We sell split air conditioners that cool and heat one room, and we need the outdoor unit for the indoor units that we already supply.
Installers hang it on house walls, often beside bedroom windows, and it stays there in all weather.

1. Volume: 200,000 a year.
2. It gives at least 3 kW of cooling in outside air of 35 °C. It also heats in winter, clears its own frost, and lets the meltwater run out.
3. It connects to the indoor unit by 45° flares for 1/4 inch and 3/8 inch copper lines, with R32. Everything on the high side is rated for 4.15 MPa. Installers tighten the flare nuts with up to 40 N·m.
4. Supply is 220 V, 50 Hz, at no more than 10 A. The installer's four-core cord is up to 13 mm thick and comes from below.
5. It fits our wall bracket: two flat arms 570 mm apart, with M10 bolts 320 mm apart along each arm.
6. It is at most 950 mm wide, 400 mm deep and 600 mm high over everything that sticks out.
7. It weighs at most 35 kg with its charge. Two people carry it, one at each end, and each hold must bear 300 N upward.
8. Protection is IP24. A 12 mm test finger pushed with 5 N must not reach the fan.
9. A service engineer can take off the panel beside the line connections while the lines stay connected.
10. Fan noise must be kept low.

# The design

**How much air, and through what**

I start from the heat. A compressor of 10 cm³ a turn at 60 turns a second moves 0.6 l/s. At about 27 kg/m³ of suction vapour and 220 kJ/kg, that is 3.6 kW of cooling before losses, which leaves room above the 3 kW asked. With roughly 1 kW of drive power, the outdoor coil must shed about 4.5 kW.

The fan is a 416 mm propeller at 900 rpm, so its tips run at 19.6 m/s. With a flow coefficient of 0.2 it moves 0.2 × 0.136 m² × 19.6 m/s = 0.53 m³/s, and the air warms by about 7 K. A 360 mm fan would leave more room round it, but flow goes with the cube of diameter, so it would need about 1,390 rpm. Its tips would then run at 26 m/s, some 6 dB louder by the usual fifth-power rule. Beside a bedroom window the larger fan wins.

For the coil I compare a flat slab across the back with an L along the back and left side. The L has one row of 24 tube passes at 21 mm pitch, 504 mm high and 691 mm long, which gives 0.35 m². Beside a 220 mm compressor bay, a flat slab reaches that area only if the unit grows to nearly the full 950 × 600 mm envelope. The L does it in a cabinet 780 mm wide, 542 mm high and 290 mm deep, so I take the L and slot the left panel for air.

The fins are flat aluminium, 0.15 mm thick at 1.4 mm pitch, 9.6 m² in all. Flat fins are simple to press and stack, but they transfer less heat than corrugated ones. I expect condensing near 55 °C in 35 °C air, and accept that.

**A wet side and a dry side**

A galvanised partition at x = 170 mm from the middle parts the fan bay from the machine bay. The compressor stands on three rubber mounts in the machine bay, with its accumulator 10 mm from the nearest steel.

The inverter could hang in the machine bay too, but the air there is still and warmed by the compressor. I lay its box across the top of both bays instead. The aluminium heat sink hangs through the box's floor into the fan bay, with 45 mm fins running front to back behind six louvres in the front panel. The fan's suction draws outside air over it. Tall components sit in a well over the machine bay. The box is flame-retardant PC-ABS under an earthed steel lid.

**Pressure and the two circuits**

Hot gas enters the middle of the coil and splits into two circuits, one running up and one down. Twelve copper hairpins, ten return bends, two branch pipes and two Y joints make them up. The thinnest pressure wall drawn is the 0.35 mm bell at a hairpin's mouth: 4.15 MPa × 7.2 / (2 × 0.35) = 43 MPa. The tight U-bends thin to about 0.4 × 10.5 / 14 = 0.30 mm on the outside, at about the same stress. Three times the pressure gives 128 MPa, still below the roughly 200 MPa at which soft copper breaks. The discharge pipe, 8 × 0.7 mm, sees about 20 MPa.

A four-way valve reverses the flow for heating and for defrosting. An electronic expansion valve meters both ways, with a strainer in each stub. Both are bought, as are the compressor, fan motor, service valves, reactor and power semiconductors.

**Sheet, plastic and copper at 200,000 a year**

This volume pays for dies and moulds. Front panel, top cover and base pan are drawn from DC01 steel, 0.8 mm for the panels and 1 mm for the pan. Drawing gives the front its fan mouth and the pan its falling gutters in the same sheet. The side panels are punched and bent. All five are powder coated. Inner brackets are galvanised DX51D, punched and bent in progressive dies.

The feet are pressed galvanised rails, spot welded under the pan. The bolt pitch of 320 mm is longer than the cabinet is deep, so the rails run out 30 mm at front and back, and a spanner reaches the bolts outside the cabinet.

The grille is polypropylene. The rear guard, grips and side covers are ASA, which stands up to sun. The propeller is PP with 30 % glass. Each blade spans about 100° of the circle, so the three do not overlap along the axis and a simple two-part mould can release them. The hub's open rim is where the blades' leading edges pull, so its wall is 5.2 mm. The plastic bears about 15 MPa for years at 50 °C, and I allow the usual half of that under lasting load, 7.5 MPa. A 3.2 mm wall would see an estimated 10 to 12 MPa. The stress falls at least in step with the wall, so 5.2 mm sees at most 12 × 3.2 / 5.2 = 7.4 MPa. That is less than 2 % under the limit and rests on an estimate, so the hub's life is not shown. Before the mould is cut, the rim's stress must be computed and set against the grade's creep data; if it is too high, the wall must grow. A first sample must be spun, though spinning does not show years of creep. One must also be cut open at the rim, since so thick a wall can hide voids.

**Keeping fingers and rain out**

The grille's rings are at 12.85 mm pitch, with openings of 10.3 mm at the face. The openings next to the centre disc are at most 11.2 mm wide. At back and left, the coil itself stands between a finger and the fan.

The cord runs up the right panel into a clamp and through a window to the terminals. A foam gasket round the window, squeezed from 4 mm by the terminal cover to the 2.5 mm that its pads set, turns away rain running down the panel. It is open below for the cord and for drainage.

**Putting it together**

Rails, studs and clinch nuts go on the pan. The hairpins are laced straight through fins and end plates, expanded, and bent to the L with their fins. Coil, compressor and valve bracket go onto the pan, then pipes and valves are brazed under nitrogen. Partition, reactor, motor support, motor and propeller follow. The box comes from above with its electronics, then its lid. Sides, front with grille, guard, top and side covers close the unit.

**Check against the brief**

1. Volume: not shown yet. Dies, moulds and bought parts suit it, but cycle times and the number of tools must be worked out.
2. Cooling: to be tested. The 3.6 kW is before losses and rests on an estimated airflow. Heating and defrosting are provided for and also need testing. Two gutters falling 0.5° lead meltwater to 20 mm drains; ice in them, and on the flat strip between them, is to be tested.
3. Lines: met for the flares, 7/16-20 and 5/8-18 UNF. Pressure is met in the copper, at 43 MPa in the weakest place, and the four-way and expansion valves are rated for 4.5 MPa. The ratings of the compressor and service valves must be confirmed with their makers. The 40 N·m on the flare nuts gives about 165 MPa in the valve bracket. DX51D has no guaranteed yield strength, so the bracket must change to a grade that has, such as S250GD with 250 MPa; bracket and side panel are to be tested under it. The charge of 0.5 kg must be trimmed on a sample.
4. Supply: met on paper, 1,600 W / 220 V = 7.3 A, and under 10 A down to a power factor of 0.73. The cord's way is 14 mm wide.
5. Bracket: met, 570 × 320 mm with 13 mm holes.
6. Size: met. Width is 857 mm over the left grip and valve cover, depth 350 mm over the feet, height 544 mm.
7. Mass: met, about 31 kg. Each grip hangs on two M4 screws, 150 N apiece; the whole hold is to be tested.
8. Protection: the grille's openings are below 12 mm. The force that spreads two rings is estimated at 10 N, twice the test's push, and is to be tested with the IP24 spray. Resistance to years of weather is open: welds and cut edges need a salt-spray test.
9. Service: met for the lines. The right panel's notch is open downward, so the panel lifts off over them. The top cover, front panel and side covers must come off first, and the rear guard's two right screws and the cord must be undone.
10. Noise: to be tested.

Two weak spots remain in the electronics. I estimate the heat sink at 80 to 84 °C at worst, close to what the box's plastic stands. The controller's current limit must be set from a measurement. That does not help when the fan stops or the louvres clog, so a thermistor in a ring lug is screwed to the heat sink behind the board, and its lead takes two more pins of the board's sensor plug. On it the controller slows the compressor from 80 °C and stops it at 85 °C. The cooling test must show that it does not slow in 35 °C air; if it does, the heat sink needs more fin area. The power module's leads must also reach 11.8 mm from its cooling face to pass through the board, which I have to confirm before ordering boards.

design.py (build123d, millimetres) builds the pieces and their assembly, and ends with product, the parts list, where each made piece names the folder of its shop programs. Its other words: bodies: what moves as one, the first standing still; joins: how the copies of a body hold; joints: a tree, each at 0 in the pose drawn; holds_by: the pair that keeps a setting, or hand, or load; stops: copies that meet at the end of a range; cables: drawn only; order: each copy with the way it comes from, and how far; show: about six seconds of the product at work; in_place: wound, tied or threaded where it sits; carries: the load of its use; yearly: how many are made in a year; spec: the ratings, loads, sizes and flows of such a product. Part 1 of 2:

FILE: design.py
"""Outdoor unit of a split air conditioner: 3.5 kW inverter heat pump, R32, 220 V."""
import math

from build123d import *


# Cabinet
W, H, CORNER = 780, 542, 12
D = 290
T, PAN_T, BRACKET_T, RAIL_T = 0.8, 1, 1.5, 1.5  # sheet gauges
COLLAR_H = {T: 1, BRACKET_T: 1.3}  # of a drawn screw hole in each gauge
PAN_Z, PAN_RIM, PAN_R = 18, 42, 4
FLOOR = PAN_Z + PAN_T
SEAM, TOP_R, TOP_RISE, JOGGLE, JOGGLE_Z = 520.5, 6, 2, 3, 517
PANEL_TOP = H - TOP_R - 0.5
RETURN, SIDE_FROM, ABOVE_PAN = 32, 13, 46  # laps of the panels
SIDE, BACK = W / 2 - T, D - T  # outer faces of the side panels
LOW_Z, HIGH_Z, MID_Z = 31.5, 530.5, (120, 440)  # screw rows
FIELD_X, FIELD_Z, FIELD_W, FIELD_H, FIELD_RISE = 274, 278, 190, 428, 4
LOUVRE_END, LOUVRE_Z, LOUVRE_PITCH, LOUVRE_W, LOUVRE_H = 163, 495, 10.2, 7, 3
LOUVRE_LENGTHS = (83, 72, 62, 53, 46, 39)
FOOT_X, FOOT_Y, FOOT_HOLE, FOOT_SEAT = 570, 320, 13, 10.5  # takes M10 bolts and their washers
RAIL_L, RAIL_W, HAT_W, NOSE_H = 350, 54, 38, 5.5
GUTTERS = ((-45, 261, 180, 426, 52), (-347, 188, 90, 196, 76))  # under the coil's legs: x, y, the way that it falls, length, width
GUTTER_DEPTH, GUTTER_FALL, DRAIN_D, DRAIN_INSET = 5, 0.5, 20, 30
PAD_L, PAD_W, PAD_T, PAD_X = 40, 22, 6, -285
GUARD_X, GUARD_Z, GUARD_T, GUARD_DEPTH, GUARD_STRAP, GUARD_CELLS = (-372, 195), (ABOVE_PAN, 516), 3, 8, 18, 6
TERMINAL_COVER, VALVE_COVER = (120, 370, 104, 136, 24, 30), (222, 124, 110, 140, 53, 38)  # y, z, width, height, depth, ears off the middle
GRIP_Y, GRIP_Z, GRIP_W, GRIP_H, GRIP_DEPTH, GRIP_EAR_Z = 150, 476, 96, 38, 26, 14
CORD_D, CLAMP_H, CLAMP_PITCH = 14, 9, 28  # the way for a four-core cord H07RN-F 4G1.5, 10.2 to 13.1 across
COVER_LEAN, COVER_EAR, COVER_R = 6, 9, 16
GASKET_T, GASKET_GAP, GASKET_OUT, GASKET_W, CORD_WAY = 4, 2.5, 2, 6, CORD_D + 2.5  # under the terminal cover: free, squeezed, beyond the rim, width, its opening
WALL, DRAFT = 2.2, 1  # mouldings

# Grille and fan
FAN_X, FAN_Z = -98, 290
THROAT, BELL_R, BELL_DEPTH = 215, 10, 62
GRILLE_R, GRILLE_FLAT, GRILLE_H, RIM_LEAN, FLAT_LEAN = 254, 229.5, 20, 9, 5
DISC_R, RING_R, RING_PITCH, RINGS = 31, 52.3, 12.85, 15
BAR, BAR_DEPTH, RIBS, RIB_START, RIB_STAGGER = 2.2, 9, 24, 12.4, -2.85
BARS_Z, GRILLE_BOSS_R, SPRUE_D = GRILLE_H - BAR_DEPTH, 246.5, 4
FAN_R, BLADES, BLADE_POSE, BLADE_SPAN = 208, 3, 166, 108
TRAILING_EDGE = ((58.4, 2), (90, 4), (150, 20), (195, 13), (FAN_R, 10))  # radius, degrees clockwise
LEADING_EDGE = ((FAN_R, 103), (195, 95), (145, 79), (110, 71), (81, 67), (58.4, 66))
BLADE_DEPTH, CAMBER, BLADE_ROOT_T, BLADE_TIP_T = 108, 0.25, 4.4, 2
HUB_R, HUB_H, HUB_Y, HUB_DRAFT, BOSS_H = 60, 76, 108, 0.6, 22
HUB_WALL = 5.2  # its open rim bears the pull of the blades' leading edges
SHAFT, SHAFT_FLAT, SHAFT_STOP, BORE_PLAY = 8, 7, 14, 0.1
MOTOR_D, MOTOR_FRONT, MOTOR_BACK, EAR_T, EAR_PITCH = 92, 42, 20, 4, 80
SUPPORT_W, SUPPORT_Y, SUPPORT_TOP = 170, 165, 538

# Coil: one row of 12 hairpins in two circuits
TUBE_D, TUBE_WALL, TUBE_PITCH, TUBES = 7, 0.4, 21, 24
EXPANDED_D, BELL_WALL, BELL_TAPER, TUBE_COLLAR = 7.2, 0.35, 2, 1.8  # a tube is laced with 0.2 of play, then expanded into its collars
FIN_T, FIN_PITCH, FIN_W = 0.15, 1.4, 22
FINS, CORNER_FINS, TIERS, BACK_PACKS, CORNER_PACKS = 85, 6, 2, 4, 9
PACK, CORNER_PACK, TIER_H = FINS * FIN_PITCH, (CORNER_FINS - 1) * FIN_PITCH + FIN_T, TUBE_PITCH * TUBES / TIERS
COIL_Z, COIL_Y, COIL_R, PARTITION_X = FLOOR + PAD_T, 267, 61, 170
COIL_MID, COIL_TOP = COIL_Z + TIERS * TIER_H / 2, COIL_Z + TIERS * TIER_H
TUBE_Z = [COIL_Z + TUBE_PITCH * (k + 0.5) for k in range(TUBES)]
LINKED = [k for k in range(1, TUBES - 1, 2) if k != TUBES / 2 - 1]  # the lower tube of each return bend
BEND_X, BEND_Y = PARTITION_X - BACK_PACKS * PACK, COIL_Y - COIL_R
COIL_X, COIL_FRONT = BEND_X - COIL_R, BEND_Y - PACK
PLATE_HALF, PLATE_FLANGE, PLATE_SCREW = BACK - T - COIL_Y, 24, 15
PLATE_FRONT, PLATE_SCREW_X = COIL_Y - PLATE_HALF, PARTITION_X + PLATE_SCREW
SOCKET, BRAZE_GAP, STICK_OUT = 8, 0.1, 14
TUBE_END, TUBE_START = PARTITION_X + STICK_OUT, COIL_FRONT - 5

# Refrigerant circuit, charged with 0.5 kg of R32
DESIGN_BAR = 41.5
GAS, HOT, BRANCH, LIQUID = (9.5, 0.8, 20), (8, 0.7, 20), (TUBE_D, TUBE_WALL, 14), (6.35, 0.7, 13)  # copper: diameter, wall, bend radius
COMP_X, COMP_Y, COMP_D, COMP_TOP, COMP_STUB = 272, 85, 112, 305, 323
ACC_X, ACC_Y, ACC_D, ACC_STUB = 341, 154, 65, 305
MOUNT_R, MOUNT_D, MOUNT_H, MOUNT_NECK, MOUNT_HEAD, COMP_FOOT_T = 75, 30, 20, 20, 5, 3
COMP_FOOT = FLOOR + MOUNT_H
MOUNT_TOP = COMP_FOOT + COMP_FOOT_T + MOUNT_HEAD
FELT, FELT_WRAP, FELT_Z, TAPE_Z = 6, 270, MOUNT_TOP + 20, (100, 210)
LOOP_X, LOOP_Y, DAMPER_D, DAMPER_L, DAMPER_Z = 204, 158, 22, 80, 170
PROBE_D, SLEEVE_L, SLEEVE_BORE = 5, 18, HOT[0] - 2 * HOT[1]
REV_X, REV_Y, REV_Z, REV_PITCH, REV_STUB = 276, 225, 400, 16, 38
GAS_Y_X, LIQUID_Y_X, RISER_X, Y_BRANCH, Y_TRUNK = 212, 276, 238, 16, 28
EEV_X, EEV_Z, EEV_STUB = 326, 342, 26
VALVE_X, GAS_Z, LIQUID_Z, VALVE_STUB, VALVE_PITCH, VALVE_FLANGE, STEM_LIFT = 381, 95, 155, 24, 40, 4, 6
VALVE_Y, VALVE_BRACKET_W, VALVE_STEP, STEM_SEAT, STEM_STOP, CAP_Z, VALVE_H = 230, 82, 189, 23, 48, 40, 52
GAS_FLARE, LIQUID_FLARE, FLARE_Z, FLARE_L, FLARE_NUT = 15.88, 11.11, 28, 38, 14  # 5/8-18 and 7/16-20 UNF

# Electrics
BOX_X, BOX_Y, BOX_L, BOX_W, BOX_Z, BOX_TOP = 226, 127, 300, 226, 503, 532
WELL_X, WELL_L, WELL_W, WELL_H = 272, 156, 146, 36
BOX_FLOOR = BOX_Z + WALL
BOARD_Y, BOARD_L, BOARD_W, BOARD_T, BOARD_Z = 104, 280, 140, 2, 521
SINK_X, SINK_Y, SINK_W, SINK_L, SINK_BASE, SINK_FINS, SINK_PITCH, SINK_FIN_H = 133, 116, 70, 144, 6, 7, 7.7, 45
SINK_TOP = BOX_FLOOR + SINK_BASE
MODULE_Y, MODULE_H, MODULE_ROWS, MODULE_HOLES, MODULE_OFFSET = 82, 5.4, 25.2, 39.3, -0.83  # SDIP-25: its screw slots lie off the middle of the rows
MODULE_PINS = (-20.5, -15.8, -11.1, -6.4, 0.1, 6.6, 11.3, 16, 20.7)
BRIDGE_X, BRIDGE_Y, BRIDGE_H = SINK_X + 2.5 * SINK_PITCH, 142, 7.3
BOOST_X, DIODE_Y, SWITCH_Y = SINK_X - 1.5 * SINK_PITCH, 136, 152  # the screws of the boost stage's diode and switch
TAB_H, LEAD_REACH, LEAD_PITCH, LEAD_STAGGER = 2.7, 15.8, 2.54, 4  # TO-220F
SPACER_W, SPACER_L, SPACER_T = 25, 28, 4.5  # lifts diode and switch: the staggered lead, 12.6 to 14.6 long, is through the board after 11.8
BOOST_Z = SINK_TOP + SPACER_T
M3_CLEAR, POWER_WASHER, WASHER_PLAY = 3.4, 7, 2  # the power screws pass through the board with their washers
PLUGS = {"mains": (341, 148.7), "earth": (303, 137), "reactor": (204, 138), "compressor": (204, 111), "solenoid": (319, 98), "fan": (227, 82), "needle": (266, 41), "sensors": (214, 41)}  # pin 1
WINDOWS = ((219, 97, 38, 116), (272, 55, 44, 32), (319, 130, 50, 82))  # in the well's floor, for a hand to reach the plugs and the fuse: x, y, length, width
FAN_WAY, GROMMET_HOLE, BOND_Y, BOND_Z, EARTH_PITCH, EYELET_L = (125, 205), 12, 130, (420, 440), 50, 12
CLIP_T, CLIP_REACH, CLIP_H = 1.2, 10.5, 2.6  # nylon P-clip 5 mm: band, cable to screw, both legs
REACTOR_Y, REACTOR_Z, REACTOR_PITCH = 60, 370, 76
TERMINAL_X, TERMINAL_Y, TERMINAL_Z, TERMINAL_PITCH = BOX_X + BOX_L / 2 + 1, TERMINAL_COVER[0], 390, 12
GROMMET_Z, EARTH_Z, TERMINAL_STEP, CLAMP_Z = 420, 360, 343, 318
LID_BOND_Y, TONGUE_W = COIL_Y - 11, 20  # the lid's earthing screw stands beside the top tube, and ends above it

# Thread-forming screws M4 x 10
SCREW_D, SCREW_L, SCREW_HEAD, PILOT, CLEAR, CLINCH_HOLE = 4, 10, 9, 3.6, 5, 5.4
SMALL_D, SMALL_L, SMALL_PILOT = 3.5, 9.5, 2.8
M4, M5, M5_CLEAR = 4, 5, 6
X, Y, Z = Vector(1, 0, 0), Vector(0, 1, 0), Vector(0, 0, 1)
UP = (Align.CENTER, Align.CENTER, Align.MIN)


def seats(out, *points):
    """Places on a face that looks the way out."""
    return [Plane(point, z_dir=out).location for point in points]


def pair(middle, pitch):
    return middle - pitch / 2, middle + pitch / 2


def polar(radius, angle):
    return Vector(radius, 0).rotate(Axis.Z, angle)


def cover_ears(y, z, width, height, depth, skew):
    return [(SIDE + WALL, y + s * skew, z + s * (height / 2 + COVER_EAR)) for s in (-1, 1)]


FAN = Plane((FAN_X, 0, FAN_Z), X, -Y)
MOTOR = FAN.offset(-SUPPORT_Y)
GUARD = Plane((sum(GUARD_X) / 2, BACK, sum(GUARD_Z) / 2), X, Y)
GUARD_L, GUARD_H = GUARD_X[1] - GUARD_X[0], GUARD_Z[1] - GUARD_Z[0]
GUARD_PITCH = (GUARD_L - 2 * GUARD_STRAP - GUARD_T) / GUARD_CELLS, (GUARD_H - GUARD_T) / GUARD_CELLS
SENSOR_BOSS = GUARD.origin + X * 2 * GUARD_PITCH[0] + Z * 2 * GUARD_PITCH[1]
CLIPS = Plane((FAN_X + SUPPORT_W / 2, SUPPORT_Y + 22, 400), -Y, X), Plane(SENSOR_BOSS - X * CLIP_REACH, X, -Y)  # for the fan's lead and the air sensor
GUTTER_PLANES = [Plane(Pos(x, y, PAN_Z + 2) * Rot(Z=way) * Rot(Y=GUTTER_FALL) * Rot(X=180)) for x, y, way, length, width in GUTTERS]
DRAINS = [plane.from_local_coords((length / 2 - DRAIN_INSET, 0)) for plane, (x, y, way, length, width) in zip(GUTTER_PLANES, GUTTERS)]
GRILLE_BOSSES = [polar(GRILLE_BOSS_R, a) for a in range(45, 360, 90)]
MOUNTS = [polar(MOUNT_R, a) + (COMP_X, COMP_Y) for a in (90, 210, 330)]
SCREWS = {
    "top front": seats(-Y, (-228, 0, HIGH_Z), (178, 0, HIGH_Z)),
    "top rear": seats(Y, (FAN_X, D, HIGH_Z), (300, D, HIGH_Z)),
    "top ends": [seats(X * s, (s * W / 2, D / 2, HIGH_Z))[0] for s in (-1, 1)],
    "returns": [seat for s in (-1, 1) for seat in seats(X * s, *[(s * W / 2, 23, z) for z in (170, 400)])],
    "left coil": seats(-X, *[(-SIDE, COIL_FRONT - PLATE_SCREW, z) for z in MID_Z]),
    "guard left": seats(Y, *[(GUARD_X[0] + 10, BACK + GUARD_T, z) for z in MID_Z]),
    "guard right": seats(Y, *[(PLATE_SCREW_X, BACK + GUARD_T, z) for z in MID_Z]),
    "partition coil": seats(-Y, *[(PLATE_SCREW_X, PLATE_FRONT - T, z) for z in MID_Z]),
    "motor": seats(-Y, *[(x, SUPPORT_Y - EAR_T, z) for x in pair(FAN_X, EAR_PITCH) for z in pair(FAN_Z, EAR_PITCH)]),
    "fan lead": seats(X, CLIPS[0].from_local_coords((CLIP_REACH, 0, CLIP_H))),
    "valves": seats(X, *[(VALVE_X + VALVE_FLANGE, REV_Y, z) for level in (GAS_Z, LIQUID_Z) for z in pair(level, VALVE_PITCH)]),
    "reactor": seats(X, *[(PARTITION_X + 2, REACTOR_Y, z) for z in pair(REACTOR_Z, REACTOR_PITCH)]),
    "box": seats(Z, *[(PARTITION_X + 12, y, BOX_FLOOR) for y in (25, 228)]),
    "terminal bracket": seats(Z, *[(TERMINAL_X - 14, y, BOX_FLOOR) for y in pair(TERMINAL_Y, 60)]),
    "terminals": seats(X, *[(TERMINAL_X + 3, y, TERMINAL_Z) for y in pair(TERMINAL_Y, 5.5 * TERMINAL_PITCH)]),
    "lid bond": seats(Z, (PLATE_SCREW_X, LID_BOND_Y, BOX_TOP + T)),
    "terminal tab": seats(X, (SIDE, TERMINAL_Y + TERMINAL_COVER[5], cover_ears(*TERMINAL_COVER)[0][2])),
    "valve tab": seats(X, *[(SIDE, y, cover_ears(*VALVE_COVER)[1][2]) for y in pair(VALVE_Y - 12, 30)]),
    "left grip": seats(-X, *[(-SIDE - WALL, y, GRIP_Z + GRIP_EAR_Z) for y in pair(GRIP_Y, GRIP_W + 2 * COVER_EAR)]),
    "right grip": seats(X, *[(SIDE + WALL, y, GRIP_Z + GRIP_EAR_Z) for y in pair(GRIP_Y, GRIP_W + 2 * COVER_EAR)]),
    "terminal cover": seats(X, *[X * GASKET_GAP + ear for ear in cover_ears(*TERMINAL_COVER)]),
    "valve cover": seats(X, *cover_ears(*VALVE_COVER)),
}
CLAMP_SCREWS = {"clamp": seats(X, *[(SIDE + 3, y, CLAMP_Z) for y in pair(TERMINAL_Y, CLAMP_PITCH)])}  # M4 x 16
SMALL_SCREWS = {  # ST3.5 x 9.5, into plastic bosses
    "grille": seats(Y, *[FAN.from_local_coords(p) + Y * T for p in GRILLE_BOSSES]),
    "board": seats(Z, *[(x, y, BOARD_Z + BOARD_T) for x in pair(BOX_X, BOARD_L - 12) for y in pair(BOARD_Y, BOARD_W - 12)]),
    "lid": seats(Z, (100, 228, BOX_TOP + T), (350, 25, BOX_TOP + T)),
    "air sensor": seats(-Y, SENSOR_BOSS - Y * CLIP_H),
}
MACHINE_SCREWS = {  # M4 x 10, in tapped holes and clinch nuts
    "front": seats(-Y, *[(x, 0, LOW_Z) for x in (-328, 55, 328)]),
    "left": seats(-X, (-SIDE, 70, LOW_Z), (-SIDE, 240, LOW_Z)),
    "right": seats(X, (SIDE, 110, LOW_Z)) + seats(Y, (240, BACK, LOW_Z)),
    "sink": seats(-Z, *[(x, SINK_Y, BOX_Z) for x in pair(SINK_X, SINK_W - 10)]),
    "sink sensor": seats(Z, (SINK_X - 2.5 * SINK_PITCH, SINK_Y + SINK_L / 2 - 7, SINK_TOP + T)),
}
EARTH_SCREWS = {  # M4 x 10, one for each ring terminal
    "earth": seats(X, *[(TERMINAL_X + T, y, EARTH_Z) for y in pair(TERMINAL_Y, EARTH_PITCH)]),
    "bond": seats(X, *[(PARTITION_X + T, BOND_Y, z) for z in BOND_Z]),
    "sink bond": seats(Z, (SINK_X + SINK_PITCH / 2, SINK_Y + SINK_L / 2 - 7, SINK_TOP + T)),
}
NUTS = {  # M5, on studs that are flush with the pan's underside
    "partition": seats(Z, *[(PARTITION_X - 13, y, FLOOR + T) for y in (80, 200)]),
    "support": seats(Z, *[(x, SUPPORT_Y - 14, FLOOR + BRACKET_T) for x in pair(FAN_X, 110)]),
    "valve bracket": seats(Z, *[(VALVE_X - 14, y, FLOOR + BRACKET_T) for y in pair(VALVE_Y, 50)]),
}
POWER_SCREWS = {  # M3 x 14, between the heat sink's fins
    "module": seats(Z, *[(x, MODULE_Y + MODULE_OFFSET, SINK_TOP + MODULE_H) for x in pair(SINK_X, MODULE_HOLES)]),
    "rectifier": seats(Z, (BRIDGE_X, BRIDGE_Y, SINK_TOP + BRIDGE_H)),
    "boost": seats(Z, *[(BOOST_X, y, BOOST_Z + TAB_H) for y in (DIODE_Y, SWITCH_Y)]),
}
FASTENERS = {"Screw": SCREWS, "Clamp screw": CLAMP_SCREWS, "Small screw": SMALL_SCREWS, "Machine screw": MACHINE_SCREWS, "Earth screw": EARTH_SCREWS, "Power screw": POWER_SCREWS, "Flange nut": NUTS}
SEATS = {group: places for table in FASTENERS.values() for group, places in table.items()}
PAN_SCREWS = "front", "left", "right"  # these hold in clinch nuts, since no collar can be drawn across the pan's pull


def seats_of(*groups):
    return [seat for group in groups for seat in SEATS.get(group, [group])]


def holes(d, *groups):
    """Holes under the screws of these groups, in the piece that is being built."""
    with Locations(*seats_of(*groups)):
        Cylinder(d / 2, SCREW_L, align=(Align.CENTER, Align.CENTER, Align.MAX), mode=Mode.SUBTRACT)


def drawn_holes(sheet, t, d, *groups, height=None):
    """Holes for these screws or tubes to hold in, each with a collar on the side away from the seat."""
    for seat in map(Plane, seats_of(*groups)):
        crossings = [point for point, normal in sheet.part.find_intersection_points(Axis(seat.origin, seat.z_dir))]
        far = sorted(crossings, key=lambda point: (point - seat.origin).length)[1]
        rod(far, far - seat.z_dir * (height or COLLAR_H[t]), d + t)
    holes(d, *groups)


def plan(inset, z):
    """The cabinet's outline at height z."""
    with BuildSketch(Plane((0, D / 2, z))) as outline:
        RectangleRounded(W - 2 * inset, D - 2 * inset, CORNER - inset)
    return outline.sketch


def emboss(plane, length, width, corner, rise, slope, inset):
    """A raised field whose walls climb at slope; inset gives the face that far under the skin."""
    back = inset * math.tan(math.radians(slope / 2))
    with BuildPart() as field:
        with BuildSketch(plane.offset(-inset)):
            RectangleRounded(length - 2 * back, width - 2 * back, corner - back)
        extrude(amount=rise, taper=90 - slope)
    return field.part


def folded(plane, corners, t, start, end, radius=None):
    """Sheet folded along the corners of its middle line, from start to end off the plane."""
    with BuildPart() as sheet:
        with BuildSketch(plane.offset(start)):
            with BuildLine():
                FilletPolyline(*corners, radius=(radius or t) + t / 2)
            trace(line_width=t)
        extrude(amount=end - start, dir=plane.z_dir)
    return sheet.part


def block(x, y, z, mode=Mode.ADD):
    """A box between two values on each axis, in the piece that is being built."""
    with Locations((x[0], y[0], z[0])):
        Box(x[1] - x[0], y[1] - y[0], z[1] - z[0], align=Align.MIN, mode=mode)


def rod(start, end, d, mode=Mode.ADD):
    """A cylinder from point to point, in the piece that is being built."""
    way = Vector(end) - Vector(start)
    with Locations(Plane(start, z_dir=way).location):
        Cylinder(d / 2, way.length, align=UP, mode=mode)


# ---- Cabinet: each drawn panel is the skin between two forms, one thickness apart

def louvre(length, inset):
    """A rounded hood, open downward."""
    with BuildPart() as hood:
        add(emboss(Plane.XY, length, 2 * LOUVRE_W, 4.5, LOUVRE_H, 45, inset))
        fillet(hood.faces().sort_by(Axis.Z)[-1].edges(), 2.5 - inset)
        split(bisect_by=Plane.XZ, keep=Keep.BOTTOM)
    return hood.part


def front_form(inset):
    with BuildPart() as form:
        extrude(plan(inset, 0), JOGGLE_Z)
        extrude(plan(inset, JOGGLE_Z), JOGGLE, taper=math.degrees(math.atan(T / JOGGLE)))  # steps in under the top's skirt
        extrude(plan(inset + T, JOGGLE_Z + JOGGLE), 2 * (H - SEAM))
        add(emboss(Plane((FIELD_X, 0, FIELD_Z), X, -Y), FIELD_W, FIELD_H, 17, FIELD_RISE, 25, inset))
        fillet(form.faces().sort_by(Axis.Y)[0].edges(), 8 - inset)
        fillet(form.faces().filter_by(Plane.XZ).sort_by(Axis.Y)[1].inner_wires()[0].edges(), 6 + inset)
        add([Plane((LOUVRE_END - length / 2, 0, LOUVRE_Z - k * LOUVRE_PITCH), X, -Y) * louvre(length, inset) for k, length in enumerate(LOUVRE_LENGTHS)])
        with BuildSketch(Plane(FAN.origin)):  # bell mouth
            with BuildLine():
                mouth, depth = THROAT + BELL_R + 1, BELL_DEPTH + BELL_R + inset
                lip = FilletPolyline((mouth, inset), (THROAT + inset, inset), (THROAT + inset, depth), (0, depth), radius=BELL_R - inset)
                Polyline(lip @ 1, (0, -1), (mouth, -1), lip @ 0)
            make_face()
        revolve(axis=Axis(FAN.origin, Y), mode=Mode.SUBTRACT)
    return form.part


def make_front_panel():
    with BuildPart() as panel:
        add(front_form(0))
        add(front_form(T), mode=Mode.SUBTRACT)
        with BuildSketch(Plane.XY.offset(PAN_Z)):
            Rectangle(W + 2, 2 * RETURN)
            with Locations((FAN_X, 0)):
                Rectangle(2 * GRILLE_R, 2 * BELL_DEPTH)
        extrude(amount=PANEL_TOP - PAN_Z, mode=Mode.INTERSECT)
        holes(CLEAR, "front", "returns", "grille")
        drawn_holes(panel, T, PILOT, "top front")
    return panel.part

def top_form(inset):
    with BuildPart() as form:
        extrude(plan(inset, SEAM - 10), H - SEAM + 10 - inset)
        fillet(form.edges().group_by(Axis.Z)[-1], TOP_R - inset)
        add([emboss(Plane((0, D / 2 + k * 72, H)), W - 90, 58, 14, TOP_RISE, 20, inset) for k in (-1, 0, 1)])  # stiffening fields
    return form.part


def make_top_cover():
    with BuildPart() as cover:
        add(top_form(0))
        add(top_form(T), mode=Mode.SUBTRACT)
        split(bisect_by=Plane.XY.offset(SEAM))
        holes(CLEAR, "top front", "top rear", "top ends")
    return cover.part

def pan_form(inset):
    """The pan's front wall lies behind the front panel, its other walls behind the side panels"""
    with BuildPart() as form:
        with BuildSketch(Plane((0, (D - T) / 2, PAN_Z + inset))):
            RectangleRounded(2 * (SIDE - T - inset), BACK - 2 * T - 2 * inset, CORNER - T - inset)
        extrude(amount=PAN_RIM - PAN_Z + 10)
        fillet(form.edges().group_by(Axis.Z)[0], PAN_R - inset)
        add([emboss(Plane((-60, y, PAN_Z)), 380, 34, 12, 3, 30, -inset) for y in (45, 105)], mode=Mode.SUBTRACT)  # ribs
        add([emboss(plane, length, width, 18, GUTTER_DEPTH + 2, 35, inset) for plane, (x, y, way, length, width) in zip(GUTTER_PLANES, GUTTERS)])
    return form.part


def make_base_pan():
    with BuildPart() as pan:
        add(pan_form(0))
        add(pan_form(PAN_T), mode=Mode.SUBTRACT)
        split(bisect_by=Plane.XY.offset(PAN_RIM), keep=Keep.BOTTOM)
        for drain in DRAINS:
            rod(drain - Z * PAN_Z, drain, DRAIN_D, Mode.SUBTRACT)
        holes(CLINCH_HOLE, *PAN_SCREWS)
        holes(M5, *NUTS)
    return pan.part


def make_coil_pad():
    """Bears the fins over the left foot"""
    with BuildPart() as pad:
        with BuildSketch():
            RectangleRounded(PAD_L, PAD_W, 2)
        extrude(amount=PAD_T)
    return pad.part


def rail_form(inset):
    """A hat section that ramps down to a nose at each end, with a dished seat for the bolt."""
    with BuildPart() as form:
        with BuildSketch(Plane.XZ.offset(-RAIL_L)) as hat:
            with Locations((0, -inset)):
                Trapezoid(HAT_W - 1.6 * inset, PAN_Z, 80, align=(Align.CENTER, Align.MIN))
            fillet(hat.vertices().group_by(Axis.Y)[-1], 4 - inset)
        extrude(amount=2 * RAIL_L)
        with BuildSketch(Plane.YZ) as ramp:
            end, foot, head, rise = RAIL_L / 2 - inset, FOOT_Y / 2 + 5 - inset / 4, D / 2 - 15 - inset / 4, PAN_Z - inset
            half = [(end, -inset), (end, NOSE_H - inset), (foot, NOSE_H - inset), (head, rise)]
            Polygon(*half, *[(-y, z) for y, z in reversed(half)], align=None)
            fillet(ramp.vertices().group_by(Axis.Y)[1].sort_by(Axis.X)[::3], 3 - inset)
        extrude(amount=RAIL_W, both=True, mode=Mode.INTERSECT)
        block(pair(0, RAIL_W + 30), pair(0, RAIL_L + 30), (-10, RAIL_T - inset))
        with Locations(*[(0, y, RAIL_T - inset) for y in pair(0, FOOT_Y)]):
            Cone(FOOT_SEAT + 0.7 * inset, 15 + 0.7 * inset, PAN_Z, align=UP, mode=Mode.SUBTRACT)
        rims = form.faces().filter_by(GeomType.CONE).edges().filter_by(lambda edge: edge.bounding_box().min.Z > NOSE_H - inset - 0.1)
        fillet(rims, 2 - inset)
    return form.part


def make_foot_rail():
    with BuildPart() as rail:
        add(rail_form(0))
        add(rail_form(RAIL_T), mode=Mode.SUBTRACT)
        with BuildSketch():
            RectangleRounded(RAIL_W, RAIL_L - 5, 7)  # the flanges end short of the noses
            Rectangle(HAT_W - 1, RAIL_L)
            with GridLocations(0, FOOT_Y, 1, 2):
                Circle(FOOT_HOLE / 2, mode=Mode.SUBTRACT)
        extrude(amount=PAN_Z, mode=Mode.INTERSECT)
    return rail.part


def side_sheet(side, reach):
    """A side wall that turns the rear corner and runs on to x = reach"""
    x, y = side * (SIDE - T / 2), BACK - T / 2
    with BuildPart() as sheet:
        add(folded(Plane.XY, [(x, SIDE_FROM), (x, y), (reach, y)], T, PAN_Z, PANEL_TOP, CORNER - 2 * T))
        block(pair(x, 4), (0, RETURN + 1), (JOGGLE_Z - 1, H), Mode.SUBTRACT)
        drawn_holes(sheet, T, PILOT, *[seat for seat in seats_of("returns", "top ends") if seat.position.X * side > 0])
    return sheet.part


def make_left_panel():
    with BuildPart() as panel:
        add(side_sheet(-1, GUARD_X[0] + 22))
        with BuildSketch(Plane((-SIDE, 173, 260), Y, X)):  # air slots
            with GridLocations(94, 38, 2, 11):
                RectangleRounded(84, 30, 6)
        extrude(amount=T, mode=Mode.SUBTRACT)
        holes(CLEAR, "left", "left coil")
        drawn_holes(panel, T, PILOT, "guard left", "left grip")
    return panel.part


def make_right_panel():
    """The notch round the valves is open downward, so that the panel lifts off with the lines connected"""
    with BuildPart() as panel:
        add(side_sheet(1, PARTITION_X + 2))
        with BuildSketch(Plane.YZ.offset(SIDE)):
            with Locations((TERMINAL_Y, TERMINAL_Z - 10)):  # the window's lower edge lies below the bracket's fold, which the cord's cores run over
                RectangleRounded(84, 96, 8)
            with Locations((VALVE_Y, 0)):
                Rectangle(VALVE_BRACKET_W - 4, 2 * (VALVE_STEP - 4))
        extrude(amount=-T, mode=Mode.SUBTRACT)
        holes(CLEAR, "right", "guard right", "clamp", "terminal tab", "valve tab", SEATS["terminal cover"][0], SEATS["valve cover"][1])
        drawn_holes(panel, T, PILOT, "right grip", SEATS["top rear"][1], SEATS["terminal cover"][1], SEATS["valve cover"][0])
    return panel.part


def grille_cone(inset):
    """The rim's cone, with a flat under the top cover."""
    with BuildPart() as cone:
        Cone(GRILLE_R - inset, GRILLE_R - inset - RIM_LEAN, GRILLE_H, align=UP)
        split(bisect_by=Plane((0, GRILLE_FLAT - inset, 0), X, (0, GRILLE_H, FLAT_LEAN)), keep=Keep.BOTTOM)
    return cone.part


def grille_window(inner, outer):
    """One opening between two rings and two ribs."""
    with BuildPart() as window:
        with BuildSketch(Plane.XY.offset(BARS_Z - 0.2)):
            Circle(outer)
            Circle(inner, mode=Mode.SUBTRACT)
            tip = X * (BAR / 2 / math.sin(math.pi / RIBS))
            Polygon(tip, *[tip + polar(2 * outer, a) for a in pair(0, 360 / RIBS)], align=None, mode=Mode.INTERSECT)
        extrude(amount=BAR_DEPTH + 0.4, taper=DRAFT)
    return window.part


def make_grille():
    rings = [RING_R + k * RING_PITCH for k in range(RINGS)]
    windows = []
    for k, radii in enumerate(zip([DISC_R] + [r + BAR / 2 for r in rings], [r - BAR / 2 for r in rings] + [GRILLE_R])):
        window = grille_window(*radii)
        windows += [Rot(Z=RIB_START + k * RIB_STAGGER + (j + 0.5) * 360 / RIBS) * window for j in range(RIBS)]
    with BuildPart() as rim:
        add(grille_cone(0))
        add(grille_cone(WALL), mode=Mode.SUBTRACT)
        with Locations(*GRILLE_BOSSES):  # screwed from inside the panel
            Cone(3.5, 3.7, GRILLE_H, align=UP)
            Cylinder(SMALL_PILOT / 2, 10, align=UP, mode=Mode.SUBTRACT)
        add(grille_cone(0), mode=Mode.INTERSECT)
    with BuildPart() as grille:
        add(grille_cone(WALL / 2))
        split(bisect_by=Plane.XY.offset(BARS_Z))
        with Locations((0, 0, BARS_Z)):
            Cone(DISC_R - WALL, DISC_R - WALL - 0.2, BAR_DEPTH - WALL, align=UP, mode=Mode.SUBTRACT)
        add(windows, mode=Mode.SUBTRACT)
        Cone(SPRUE_D / 2, SPRUE_D / 2 + 0.3, GRILLE_H - WALL, align=UP)  # the sprue's stub, cut level with the rim
        add(rim.part)
    return grille.part


def make_rear_guard():
    """A lattice between two straps, with a boss for the air sensor's clip, and a shield that keeps fingers and sun off the sensor and its lead"""
    lattice = GUARD_L - 2 * GUARD_STRAP
    with BuildPart() as guard:
        with BuildSketch(GUARD):
            Rectangle(lattice, GUARD_H)
            with GridLocations(*GUARD_PITCH, GUARD_CELLS, GUARD_CELLS):
                RectangleRounded(GUARD_PITCH[0] - GUARD_T, GUARD_PITCH[1] - GUARD_T, 2, mode=Mode.SUBTRACT)
            with Locations(GUARD.to_local_coords(SENSOR_BOSS)):
                Circle(4.5)
        extrude(amount=GUARD_DEPTH, taper=DRAFT)
        with BuildSketch(GUARD):
            RectangleRounded(GUARD_L, GUARD_H - 1, 6)
            Rectangle(lattice - 1, GUARD_H, mode=Mode.SUBTRACT)
            with Locations(GUARD.to_local_coords(SENSOR_BOSS + Z * GUARD_PITCH[1])):
                Rectangle(GUARD_PITCH[0], 1.5 * GUARD_PITCH[1], align=(Align.CENTER, Align.MIN))
        extrude(amount=GUARD_T, taper=DRAFT)
        with BuildSketch(GUARD):  # slots let the plastic grow in the sun
            with Locations(*[(GUARD.to_local_coords(seat.position) - Z * GUARD_T) for seat in SEATS["guard left"]]):
                SlotOverall(CLEAR + 4, CLEAR)
        extrude(amount=GUARD_T, mode=Mode.SUBTRACT)
        holes(CLEAR, "guard right")
        rod(SENSOR_BOSS, SENSOR_BOSS + Y * GUARD_DEPTH, SMALL_PILOT, Mode.SUBTRACT)
    return guard.part


def hood_form(width, height, depth, inset):
    with BuildPart() as form:
        with BuildSketch():
            RectangleRounded(width - 2 * inset, height - 2 * inset, COVER_R - inset)
        extrude(amount=depth - inset, taper=COVER_LEAN)
        fillet(form.edges().group_by(Axis.Z)[-1], 6 - inset)
    return form.part


def hood(width, height, depth, *ears):
    """A moulded hood; each ear is a place whose x points away from it"""
    with BuildPart() as shell:
        with BuildSketch():
            with Locations(*ears):
                SlotCenterPoint((-COVER_EAR, 0), (0, 0), 16)
                Circle(CLEAR / 2, mode=Mode.SUBTRACT)
        extrude(amount=WALL)
        add(hood_form(width, height, depth, 0))
        add(hood_form(width, height, depth, WALL), mode=Mode.SUBTRACT)
    return shell.part


def side_cover(size, mouth, mouth_w, mouth_h):
    """The installer's lines leave through the wall that the plane mouth lies on."""
    y, z, width, height, depth, skew = size
    with BuildPart() as cover:
        add(hood(width, height, depth, *[Rot(Z=a) * Pos(height / 2 + COVER_EAR, -skew) for a in (90, 270)]))
        with BuildSketch(mouth):
            Trapezoid(mouth_w, mouth_h, 85, align=(Align.CENTER, Align.MIN))
        extrude(amount=-12, mode=Mode.SUBTRACT)
    return cover.part


def make_terminal_cover():
    """The cord comes from below, and runs straight up the panel into its clamp. A pad under each ear seats on the panel, and so sets the gasket's squeeze."""
    y, z, width, height, depth, skew = TERMINAL_COVER
    with BuildPart() as cover:
        add(side_cover(TERMINAL_COVER, Plane((0, -height / 2, 0), X, -Y), CORD_WAY, CORD_D - GASKET_GAP))
        with Locations(*[(s * skew, s * (height / 2 + COVER_EAR), -GASKET_GAP) for s in (-1, 1)]):
            add(ring(2 * CLEAR, CLEAR, GASKET_GAP))
    return cover.part


def make_cover_gasket():
    """Keeps the rain that runs down the panel out of the terminals' window; open below, for the cord and to drain. Drawn free"""
    y, z, width, height, depth, skew = TERMINAL_COVER
    with BuildPart() as gasket:
        with BuildSketch():
            for grow, mode in ((GASKET_OUT, Mode.ADD), (GASKET_OUT - GASKET_W, Mode.SUBTRACT)):
                RectangleRounded(width + 2 * grow, height + 2 * grow, COVER_R + grow, mode=mode)
            Rectangle(CORD_WAY, height, align=(Align.CENTER, Align.MAX), mode=Mode.SUBTRACT)
        extrude(amount=GASKET_T)
    return gasket.part


def make_valve_cover():
    return side_cover(VALVE_COVER, Plane((VALVE_COVER[2] / 2, 0, 0), Y, X), 100, 44)


def make_grip():
    """Half a hood, open downward for the fingers"""
    with BuildPart() as grip:
        add(hood(GRIP_W, 2 * GRIP_H, GRIP_DEPTH, *[Pos(s * (GRIP_W / 2 + COVER_EAR), GRIP_EAR_Z) * Rot(Z=90 - 90 * s) for s in (-1, 1)]))
        split(bisect_by=Plane((0, 0, 0), X, Y.rotate(Axis.X, -COVER_LEAN)))
    return grip.part


# ---- Galvanised sheet inside

def make_partition():
    x, y = PARTITION_X - T / 2, PLATE_FRONT - T / 2
    with BuildPart() as wall:
        add(folded(Plane.XY, [(x + 10, 4), (x, 4), (x, y), (x + PLATE_FLANGE, y)], T, ABOVE_PAN, BOX_Z - 4))
        add(folded(Plane.XZ, [(x - 22, FLOOR + T / 2), (x, FLOOR + T / 2), (x, BOX_Z - T / 2), (x + 21, BOX_Z - T / 2)], T, -y + 3, -7))
        holes(M5_CLEAR, "partition")
        holes(CLEAR, "partition coil")
        drawn_holes(wall, T, PILOT, "reactor", "box")
        drawn_holes(wall, T, M4, "bond")
    return wall.part


def make_motor_support():
    y, low, high, rear = SUPPORT_Y + BRACKET_T / 2, FLOOR + BRACKET_T / 2, SUPPORT_TOP - BRACKET_T / 2, BACK - BRACKET_T / 2
    left, right = pair(FAN_X, SUPPORT_W - BRACKET_T)
    with BuildPart() as support:
        add(folded(Plane.XY, [(left, y + 22), (left, y), (right, y), (right, y + 22)], BRACKET_T, FLOOR + 6, SUPPORT_TOP - 6))
        add(folded(Plane.YZ, [(y - 24, low), (y, low), (y, high), (rear, high), (rear, SEAM + 2)], BRACKET_T, left + 5, right - 5))
        with BuildSketch(MOTOR):
            Circle(MOTOR_D / 2 + 2)
            with Locations((0, -158), (0, 146)):
                RectangleRounded(SUPPORT_W - 44, 160, 24)
        extrude(amount=-BRACKET_T, mode=Mode.SUBTRACT)
        holes(M5_CLEAR, "support")
        drawn_holes(support, BRACKET_T, PILOT, "motor", "fan lead", SEATS["top rear"][0])
    return support.part


def make_valve_bracket():
    """Its side flanges bear the torque of the flare nuts."""
    x, panel, low = VALVE_X - BRACKET_T / 2, SIDE - T - BRACKET_T / 2, FLOOR + BRACKET_T / 2
    front, back = pair(VALVE_Y, VALVE_BRACKET_W)
    with BuildPart() as bracket:
        add(folded(Plane.XZ, [(x - 24, low), (x, low), (x, VALVE_STEP), (panel, VALVE_STEP), (panel, VALVE_STEP + 26)], BRACKET_T, 5 - back, -5 - front))
        add(folded(Plane.XY, [(x - 14, front), (x, front), (x, back), (x - 14, back)], BRACKET_T, FLOOR + 6, VALVE_STEP - 6))
        for z in (GAS_Z, LIQUID_Z):
            rod((x - 2, REV_Y, z), (x + 2, REV_Y, z), 16, Mode.SUBTRACT)
        holes(M5_CLEAR, "valve bracket")
        drawn_holes(bracket, BRACKET_T, PILOT, "valves", "valve tab", SEATS["valve cover"][1])
    return bracket.part


def make_terminal_bracket():
    x, panel, step, high = TERMINAL_X - BRACKET_T / 2, SIDE - T - BRACKET_T / 2, TERMINAL_STEP, BOX_Z - BRACKET_T / 2
    with BuildPart() as bracket:
        add(folded(Plane.XZ, [(WELL_X + WELL_L / 2 + 1, high), (x, high), (x, step), (panel, step), (panel, step - 60)], BRACKET_T, *pair(-TERMINAL_Y, 96)))
        rod((x - 2, TERMINAL_Y, GROMMET_Z), (x + 2, TERMINAL_Y, GROMMET_Z), GROMMET_HOLE, Mode.SUBTRACT)
        drawn_holes(bracket, BRACKET_T, PILOT, "terminal bracket", "terminals", "clamp", "terminal tab", SEATS["terminal cover"][0])
        drawn_holes(bracket, BRACKET_T, M4, "earth")
    return bracket.part


def make_box_lid():
    """A tongue, screwed from above to the coil's end plate, earths it."""
    (front, back), top = pair(BOX_Y, BOX_W + 3 * T), BOX_TOP + T / 2
    with BuildPart() as lid:
        add(folded(Plane.YZ, [(front, BOX_TOP - 12), (front, top), (back, top), (back, BOX_TOP - 12)], T, *pair(BOX_X, BOX_L)))
        block(pair(PLATE_SCREW_X, TONGUE_W + 6), pair(back, 6), (BOX_Z, H), Mode.SUBTRACT)  # reliefs
        block(pair(PLATE_SCREW_X, TONGUE_W), (BOX_Y, LID_BOND_Y + TONGUE_W / 2), pair(top, T))
        holes(CLEAR, "lid")
        holes(M5_CLEAR, "lid bond")
    return lid.part


def make_end_plate():
    """Its top flange takes the earthing screw of the box's lid."""
    half, top = PLATE_HALF - T / 2, BOX_TOP - T / 2
    with BuildPart() as plate:
        add(folded(Plane.XY, [(PLATE_FLANGE, -half), (T / 2, -half), (T / 2, half), (PLATE_FLANGE, half)], T, ABOVE_PAN, COIL_TOP))
        add(folded(Plane.XZ, [(T / 2, COIL_TOP - 4), (T / 2, top), (PLATE_FLANGE, top)], T, 3 - half, half - 3))
        drawn_holes(plate, T, PILOT, Pos(-PARTITION_X, -COIL_Y) * SEATS["lid bond"][0])
        block((0, T), pair(0, 30), (FLOOR, ABOVE_PAN))  # stands in the pan
        drawn_holes(plate, T, EXPANDED_D, *seats(-X, *[(0, 0, z) for z in TUBE_Z]), height=TUBE_COLLAR)
        for side in (-1, 1):
            drawn_holes(plate, T, PILOT, *seats(Y * side, *[(PLATE_SCREW, side * PLATE_HALF, z) for z in MID_Z]))
    return plate.part


# ---- Propeller: turns clockwise seen from the front, sickle tips leading

def helix_sections(below, above):
    """Radial sections of a blade's screw surface, from trailing to leading edge; below and above give the thickness at root and tip."""
    sections, root, tip = [], HUB_R - 8, FAN_R + 16
    for u in (k / 6 for k in range(7)):
        z = HUB_H - 4 - BLADE_DEPTH * u * (1 + CAMBER * (1 - u))
        corners = [(root, z - below[0]), (tip, z - below[1]), (tip, z + above[1]), (root, z + above[0])]
        sections.append(Rot(Z=-u * BLADE_SPAN) * Face(Wire.make_polygon([(r, 0, level) for r, level in corners])))
    return sections


def under_blade():
    """All that lies behind a blade's middle surface."""
    with BuildPart() as under:
        loft(helix_sections((BLADE_DEPTH + 20,) * 2, (0, 0)))
    return under.part


def hub_cone(radius, height, draft=HUB_DRAFT):
    return Solid.make_cone(radius, radius - height * math.tan(math.radians(draft)), height)


def make_blade():
    half = BLADE_ROOT_T / 2, BLADE_TIP_T / 2
    with BuildPart() as blade:
        loft(helix_sections(half, half))
        with BuildSketch():
            with BuildLine():
                trailing, leading = (Spline(*[polar(r, -a) for r, a in edge]) for edge in (TRAILING_EDGE, LEADING_EDGE))
                RadiusArc(trailing @ 1, leading @ 0, FAN_R)
                RadiusArc(trailing @ 0, leading @ 1, TRAILING_EDGE[0][0])
            make_face()
        extrude(amount=BLADE_DEPTH, both=True, mode=Mode.INTERSECT)
        add(hub_cone(HUB_R + 0.1, HUB_H, -HUB_DRAFT) & under_blade())  # behind the blade the hub is drafted the other way
    return blade.part


def make_propeller():
    blade, root = make_blade(), HUB_H - BOSS_H
    with BuildPart() as fan:
        add(hub_cone(HUB_R, HUB_H))
        with PolarLocations(0, BLADES):
            add(blade)
        add(hub_cone(HUB_R - HUB_WALL, HUB_H - 3, DRAFT), mode=Mode.SUBTRACT)
        with BuildSketch(Plane((0, 0, HUB_H - 3), X, -Z)):  # ribs
            with PolarLocations(0, BLADES):
                Rectangle(2 * (HUB_R - HUB_WALL), WALL)
        extrude(amount=BOSS_H - 6, taper=DRAFT)
        with Locations((0, 0, root)):
            Cone(SHAFT_STOP / 2, SHAFT_STOP / 2 + 0.4, BOSS_H, align=UP)
        with BuildSketch():  # bore with a flat
            Circle((SHAFT + BORE_PLAY) / 2)
            split(bisect_by=Plane.YZ.offset(SHAFT_FLAT - SHAFT / 2 + BORE_PLAY / 2), keep=Keep.BOTTOM)
        extrude(amount=HUB_H, mode=Mode.SUBTRACT)
    return fan.part

# ---- Coil and pipes

def make_fin_pack(fins=FINS):
    """Round every tube each fin has a collar that reaches the next fin."""
    with BuildPart() as pack:
        with Locations(*[(0, 0, k * FIN_PITCH) for k in range(fins)]):
            Box(FIN_W, TIER_H, FIN_T, align=UP)
        with GridLocations(0, TUBE_PITCH, 1, TUBES // TIERS):
            Cylinder(EXPANDED_D / 2 + FIN_T, (fins - 1) * FIN_PITCH + FIN_T, align=UP)
            Hole(EXPANDED_D / 2)
    return pack.part


def make_corner_pack():
    return make_fin_pack(CORNER_FINS)

def hairpin_path(end):
    with BuildLine() as path:
        low, high = (FilletPolyline((end, COIL_Y, z), (COIL_X, COIL_Y, z), (COIL_X, TUBE_START, z), radius=COIL_R) for z in pair(0, TUBE_PITCH))
        TangentArc(low @ 1, high @ 1, tangent=-Y)
    return Wire(path.edges())


def make_coil_tube():
    """A hairpin as it is after expanding and the coil's bend, with a bell at each mouth for what is brazed into it."""
    wall, bell = TUBE_WALL * (TUBE_D - TUBE_WALL) / (EXPANDED_D - TUBE_WALL), TUBE_D / 2 + BRAZE_GAP
    root, neck = TUBE_END - SOCKET, TUBE_END - SOCKET - BELL_TAPER
    with BuildPart() as mouth:
        with BuildSketch():
            Polygon((neck, EXPANDED_D / 2 - wall), (root, bell), (TUBE_END, bell), (TUBE_END, bell + BELL_WALL), (root, bell + BELL_WALL), (neck, EXPANDED_D / 2), align=None)
        revolve(axis=Axis.X)
    with BuildPart() as hairpin:
        add(tube(hairpin_path(neck), EXPANDED_D, wall))
        with Locations(*[(0, COIL_Y, z) for z in pair(0, TUBE_PITCH)]):
            add(mouth.part)
    return hairpin.part


def return_path():
    with BuildLine() as path:
        low, high = (Line((-SOCKET, 0, z), (4, 0, z)) for z in pair(0, TUBE_PITCH))
        TangentArc(low @ 1, high @ 1, tangent=X)
    return Wire(path.edges())


REV_LOW, REV_HIGH, Y_TOP = REV_Z - REV_STUB + SOCKET, REV_Z + REV_STUB - SOCKET, COIL_MID + Y_TRUNK - SOCKET
VALVE_IN = VALVE_X - VALVE_STUB + SOCKET
PIPES = {  # tube, and the corners of its middle line
    "Discharge pipe": (HOT, (COMP_X, COMP_Y, COMP_STUB - SOCKET), (COMP_X, COMP_Y, 370), (LOOP_X, LOOP_Y, 370), (LOOP_X, LOOP_Y, 140), (LOOP_X, 218, 140), (LOOP_X, 218, 470), (REV_X, REV_Y, 470), (REV_X, REV_Y, REV_HIGH)),
    "Suction pipe": (GAS, (REV_X, REV_Y, REV_LOW), (REV_X, REV_Y, 120), (266, 166, 120), (266, 166, 345), (ACC_X, ACC_Y, 345), (ACC_X, ACC_Y, ACC_STUB - SOCKET)),
    "Coil pipe": (GAS, (REV_X - REV_PITCH, REV_Y, REV_LOW), (REV_X - REV_PITCH, REV_Y, 333), (GAS_Y_X, COIL_Y, 333), (GAS_Y_X, COIL_Y, Y_TOP - 2)),
    "Gas pipe": (GAS, (REV_X + REV_PITCH, REV_Y, REV_LOW), (REV_X + REV_PITCH, REV_Y, GAS_Z), (VALVE_IN, REV_Y, GAS_Z)),
    "Branch pipe": (BRANCH, (TUBE_END - SOCKET, 0, TUBE_Z[-1] - COIL_MID), (RISER_X, 0, TUBE_Z[-1] - COIL_MID), (RISER_X, 0, TUBE_PITCH / 2), (LIQUID_Y_X - Y_BRANCH + SOCKET, 0, TUBE_PITCH / 2)),
    "Feed pipe": (LIQUID, (LIQUID_Y_X, COIL_Y, Y_TOP), (LIQUID_Y_X, COIL_Y, EEV_Z), (EEV_X - EEV_STUB + SOCKET, COIL_Y, EEV_Z)),
    "Liquid pipe": (LIQUID, (EEV_X, COIL_Y, EEV_Z - EEV_STUB + SOCKET), (EEV_X, COIL_Y, LIQUID_Z), (EEV_X, REV_Y, LIQUID_Z), (VALVE_IN, REV_Y, LIQUID_Z)),
}


def pipe_path(name):
    (d, wall, radius), *corners = PIPES[name]
    with BuildLine() as path:
        FilletPolyline(*corners, radius=radius)
    return Wire(path.edges())


def tube(path, d, wall):
    with BuildPart() as pipe:
        with BuildSketch(Plane(path @ 0, z_dir=path % 0)):
            Circle(d / 2)
            Circle(d / 2 - wall, mode=Mode.SUBTRACT)
        sweep(path=path)
    return pipe.part


def make_return_bend():
    return tube(return_path(), *BRANCH[:2])


def make_pipe(name):
    return tube(pipe_path(name), *PIPES[name][0][:2])


def make_sensor_sleeve():
    return ring(HOT[0], SLEEVE_BORE, SLEEVE_L)


def make_mount():
    neck, head = MOUNT_H + COMP_FOOT_T, MOUNT_H + COMP_FOOT_T + MOUNT_HEAD
    with BuildPart() as mount:
        with BuildSketch(Plane.XZ):
            Polygon((9, 0), (MOUNT_D / 2, 0), (MOUNT_D / 2, MOUNT_H), (MOUNT_NECK / 2, MOUNT_H), (MOUNT_NECK / 2, neck), (12, neck), (10.5, head), (4.5, head), (4.5, MOUNT_H - 2), (8.5, MOUNT_H - 6), align=None)
        revolve()
    return mount.part


def make_blanket():
    with BuildPart() as blanket:
        with BuildSketch(Plane.XZ):
            with Locations((COMP_D / 2, 0)):
                Rectangle(FELT, COMP_TOP - MOUNT_TOP - 45, align=Align.MIN)
        revolve(revolution_arc=FELT_WRAP)
    return blanket.part


# ---- Electrical box

def box_form(inset):
    """A shallow tray over the fan bay, with a well for the tall parts."""
    with BuildPart() as form:
        with BuildSketch(Plane((BOX_X, BOX_Y, BOX_TOP), X, -Z)):
            RectangleRounded(BOX_L - 2 * inset, BOX_W - 2 * inset, 7 - inset)
        extrude(amount=BOX_TOP - BOX_Z - inset, taper=DRAFT)
        with BuildSketch(Plane((WELL_X, BOARD_Y, BOX_Z + inset), X, -Z)):
            RectangleRounded(WELL_L - 2 * inset, WELL_W - 2 * inset, 7 - inset)
        extrude(amount=WELL_H, taper=DRAFT)
    return form.part


BOSSES = [(Pos(seat.position.X, seat.position.Y), top) for group, top in (("board", BOARD_Z), ("lid", BOX_TOP)) for seat in SEATS[group]]


def boss_reliefs():
    """Each boss is hollow from below, up to the screw's pilot hole."""
    return [place * Pos(Z=BOX_Z) * Solid.make_cone(2.4, 2, top - 8 - BOX_Z) for place, top in BOSSES]


def make_electrical_box():
    with BuildPart() as box:
        add(box_form(0))
        add(box_form(WALL), mode=Mode.SUBTRACT)
        for place, top in BOSSES:
            with Locations(place * Pos(Z=BOX_FLOOR)):
                Cone(4, 3.5, top - BOX_FLOOR, align=UP)
        add(boss_reliefs(), mode=Mode.SUBTRACT)
        holes(SMALL_PILOT, "board", "lid")
        with BuildSketch(Plane.XY.offset(BOX_Z)):
            with Locations((SINK_X, SINK_Y)):
                Rectangle(SINK_W - 20, SINK_L + 1)
            with Locations(FAN_WAY):  # passes the fan's plug, and the fan draws cooling air through it
                SlotOverall(40, 14)
        with BuildSketch(Plane.XY.offset(BOX_Z - WELL_H)):
            for x, y, length, width in WINDOWS:
                with Locations((x, y)):
                    RectangleRounded(length, width, 6)
        extrude(amount=WALL, mode=Mode.SUBTRACT)
        holes(CLEAR, "box", "terminal bracket", "sink")
    return box.part


def sink_section():
    with BuildSketch() as section:
        Rectangle(SINK_W, SINK_BASE, align=(Align.CENTER, Align.MAX))
        with GridLocations(SINK_PITCH, 0, SINK_FINS, 1):
            Polygon((-1.3, -SINK_BASE), (-0.8, -SINK_BASE - SINK_FIN_H), (0.8, -SINK_BASE - SINK_FIN_H), (1.3, -SINK_BASE), align=None)
    return section.sketch


def make_heat_sink():
    with BuildPart() as sink:
        with BuildSketch(Plane((SINK_X, SINK_Y, SINK_TOP), X, -Y)):
            add(sink_section())
        extrude(amount=SINK_L / 2, both=True)
        holes(M4, "sink", "sink bond", "sink sensor")
        for seat in seats_of(*POWER_SCREWS):  # tapped M3
            rod(seat.position, (*tuple(seat.position)[:2], BOX_FLOOR - 4), 3, Mode.SUBTRACT)
    return sink.part


def make_boost_spacer():
    """Lies in thermal grease between the heat sink and the boost stage's diode and switch, and fits either way round."""
    with BuildPart() as spacer:
        Box(SPACER_W, SPACER_L, SPACER_T, align=UP)
        with GridLocations(0, SWITCH_Y - DIODE_Y, 1, 2):
            Hole(M3_CLEAR / 2)
    return spacer.part


BOARD = Plane((BOX_X, BOARD_Y, BOARD_Z + BOARD_T), X, -Z)  # parts face down
BOARD_HOLES = [(seat, 4) for seat in SEATS["board"]] + [(seat, POWER_WASHER + WASHER_PLAY) for seat in seats_of(*POWER_SCREWS)]


def make_board():
    with BuildPart() as board:
        with BuildSketch():
            Rectangle(BOARD_L, BOARD_W)
            for seat, d in BOARD_HOLES:
                with Locations(tuple(BOARD.to_local_coords(seat.position))[:2]):
                    Circle(d / 2, mode=Mode.SUBTRACT)
            with Locations(*[(SINK_X + x - BOX_X, BOARD_Y - MODULE_Y - MODULE_ROWS / 2) for x in MODULE_PINS]):
                Circle(0.75, mode=Mode.SUBTRACT)
        extrude(amount=BOARD_T)
    return board.part


# ---- Bought parts

def port(mouth, way, reach, pipe):
    """A brazing socket at mouth for this tube, and its passage that far into the unit being built."""
    rod(mouth, Vector(mouth) - way * SOCKET, pipe[0] + 2 * BRAZE_GAP, Mode.SUBTRACT)
    rod(mouth, Vector(mouth) - way * reach, pipe[0] - 2 * pipe[1], Mode.SUBTRACT)


def make_compressor():
    pump, can = COMP_FOOT + 40, Vector(ACC_X, ACC_Y)
    with BuildPart() as unit:
        rod((COMP_X, COMP_Y, COMP_FOOT - 10), (COMP_X, COMP_Y, COMP_TOP), COMP_D)
        fillet(unit.edges().group_by(Axis.Z)[-1], 22)
        rod(can + Z * 115, can + Z * 285, ACC_D)  # accumulator
        fillet(unit.edges(Select.LAST).filter_by(GeomType.CIRCLE), 20)
        with BuildSketch(Plane.XY.offset(COMP_FOOT)):
            Polygon(*MOUNTS, align=None)
            offset(amount=18)
            with Locations(*MOUNTS):
                Circle(MOUNT_NECK / 2, mode=Mode.SUBTRACT)
        extrude(amount=COMP_FOOT_T)
        rod((COMP_X, COMP_Y, COMP_TOP - 1), (COMP_X, COMP_Y, COMP_STUB), HOT[0] + 3)
        rod(can + Z * (pump - 10), can + Z * ACC_STUB, GAS[0] + 5)
        rod((COMP_X, COMP_Y, pump), can + Z * pump, GAS[0] + 3)
        rod((COMP_X, COMP_Y, 240), can + Z * 240, 16)  # strap
        block(pair(COMP_X + 6, 34), pair(COMP_Y - 25, 26), (COMP_TOP - 10, COMP_TOP + 22))  # terminal cap
        rod((COMP_X, COMP_Y, pump), can + Z * pump, 7, Mode.SUBTRACT)
        port((COMP_X, COMP_Y, COMP_STUB), Z, COMP_STUB - pump + 4, HOT)
        port(can + Z * ACC_STUB, Z, ACC_STUB - pump + 4, GAS)
    return unit.part
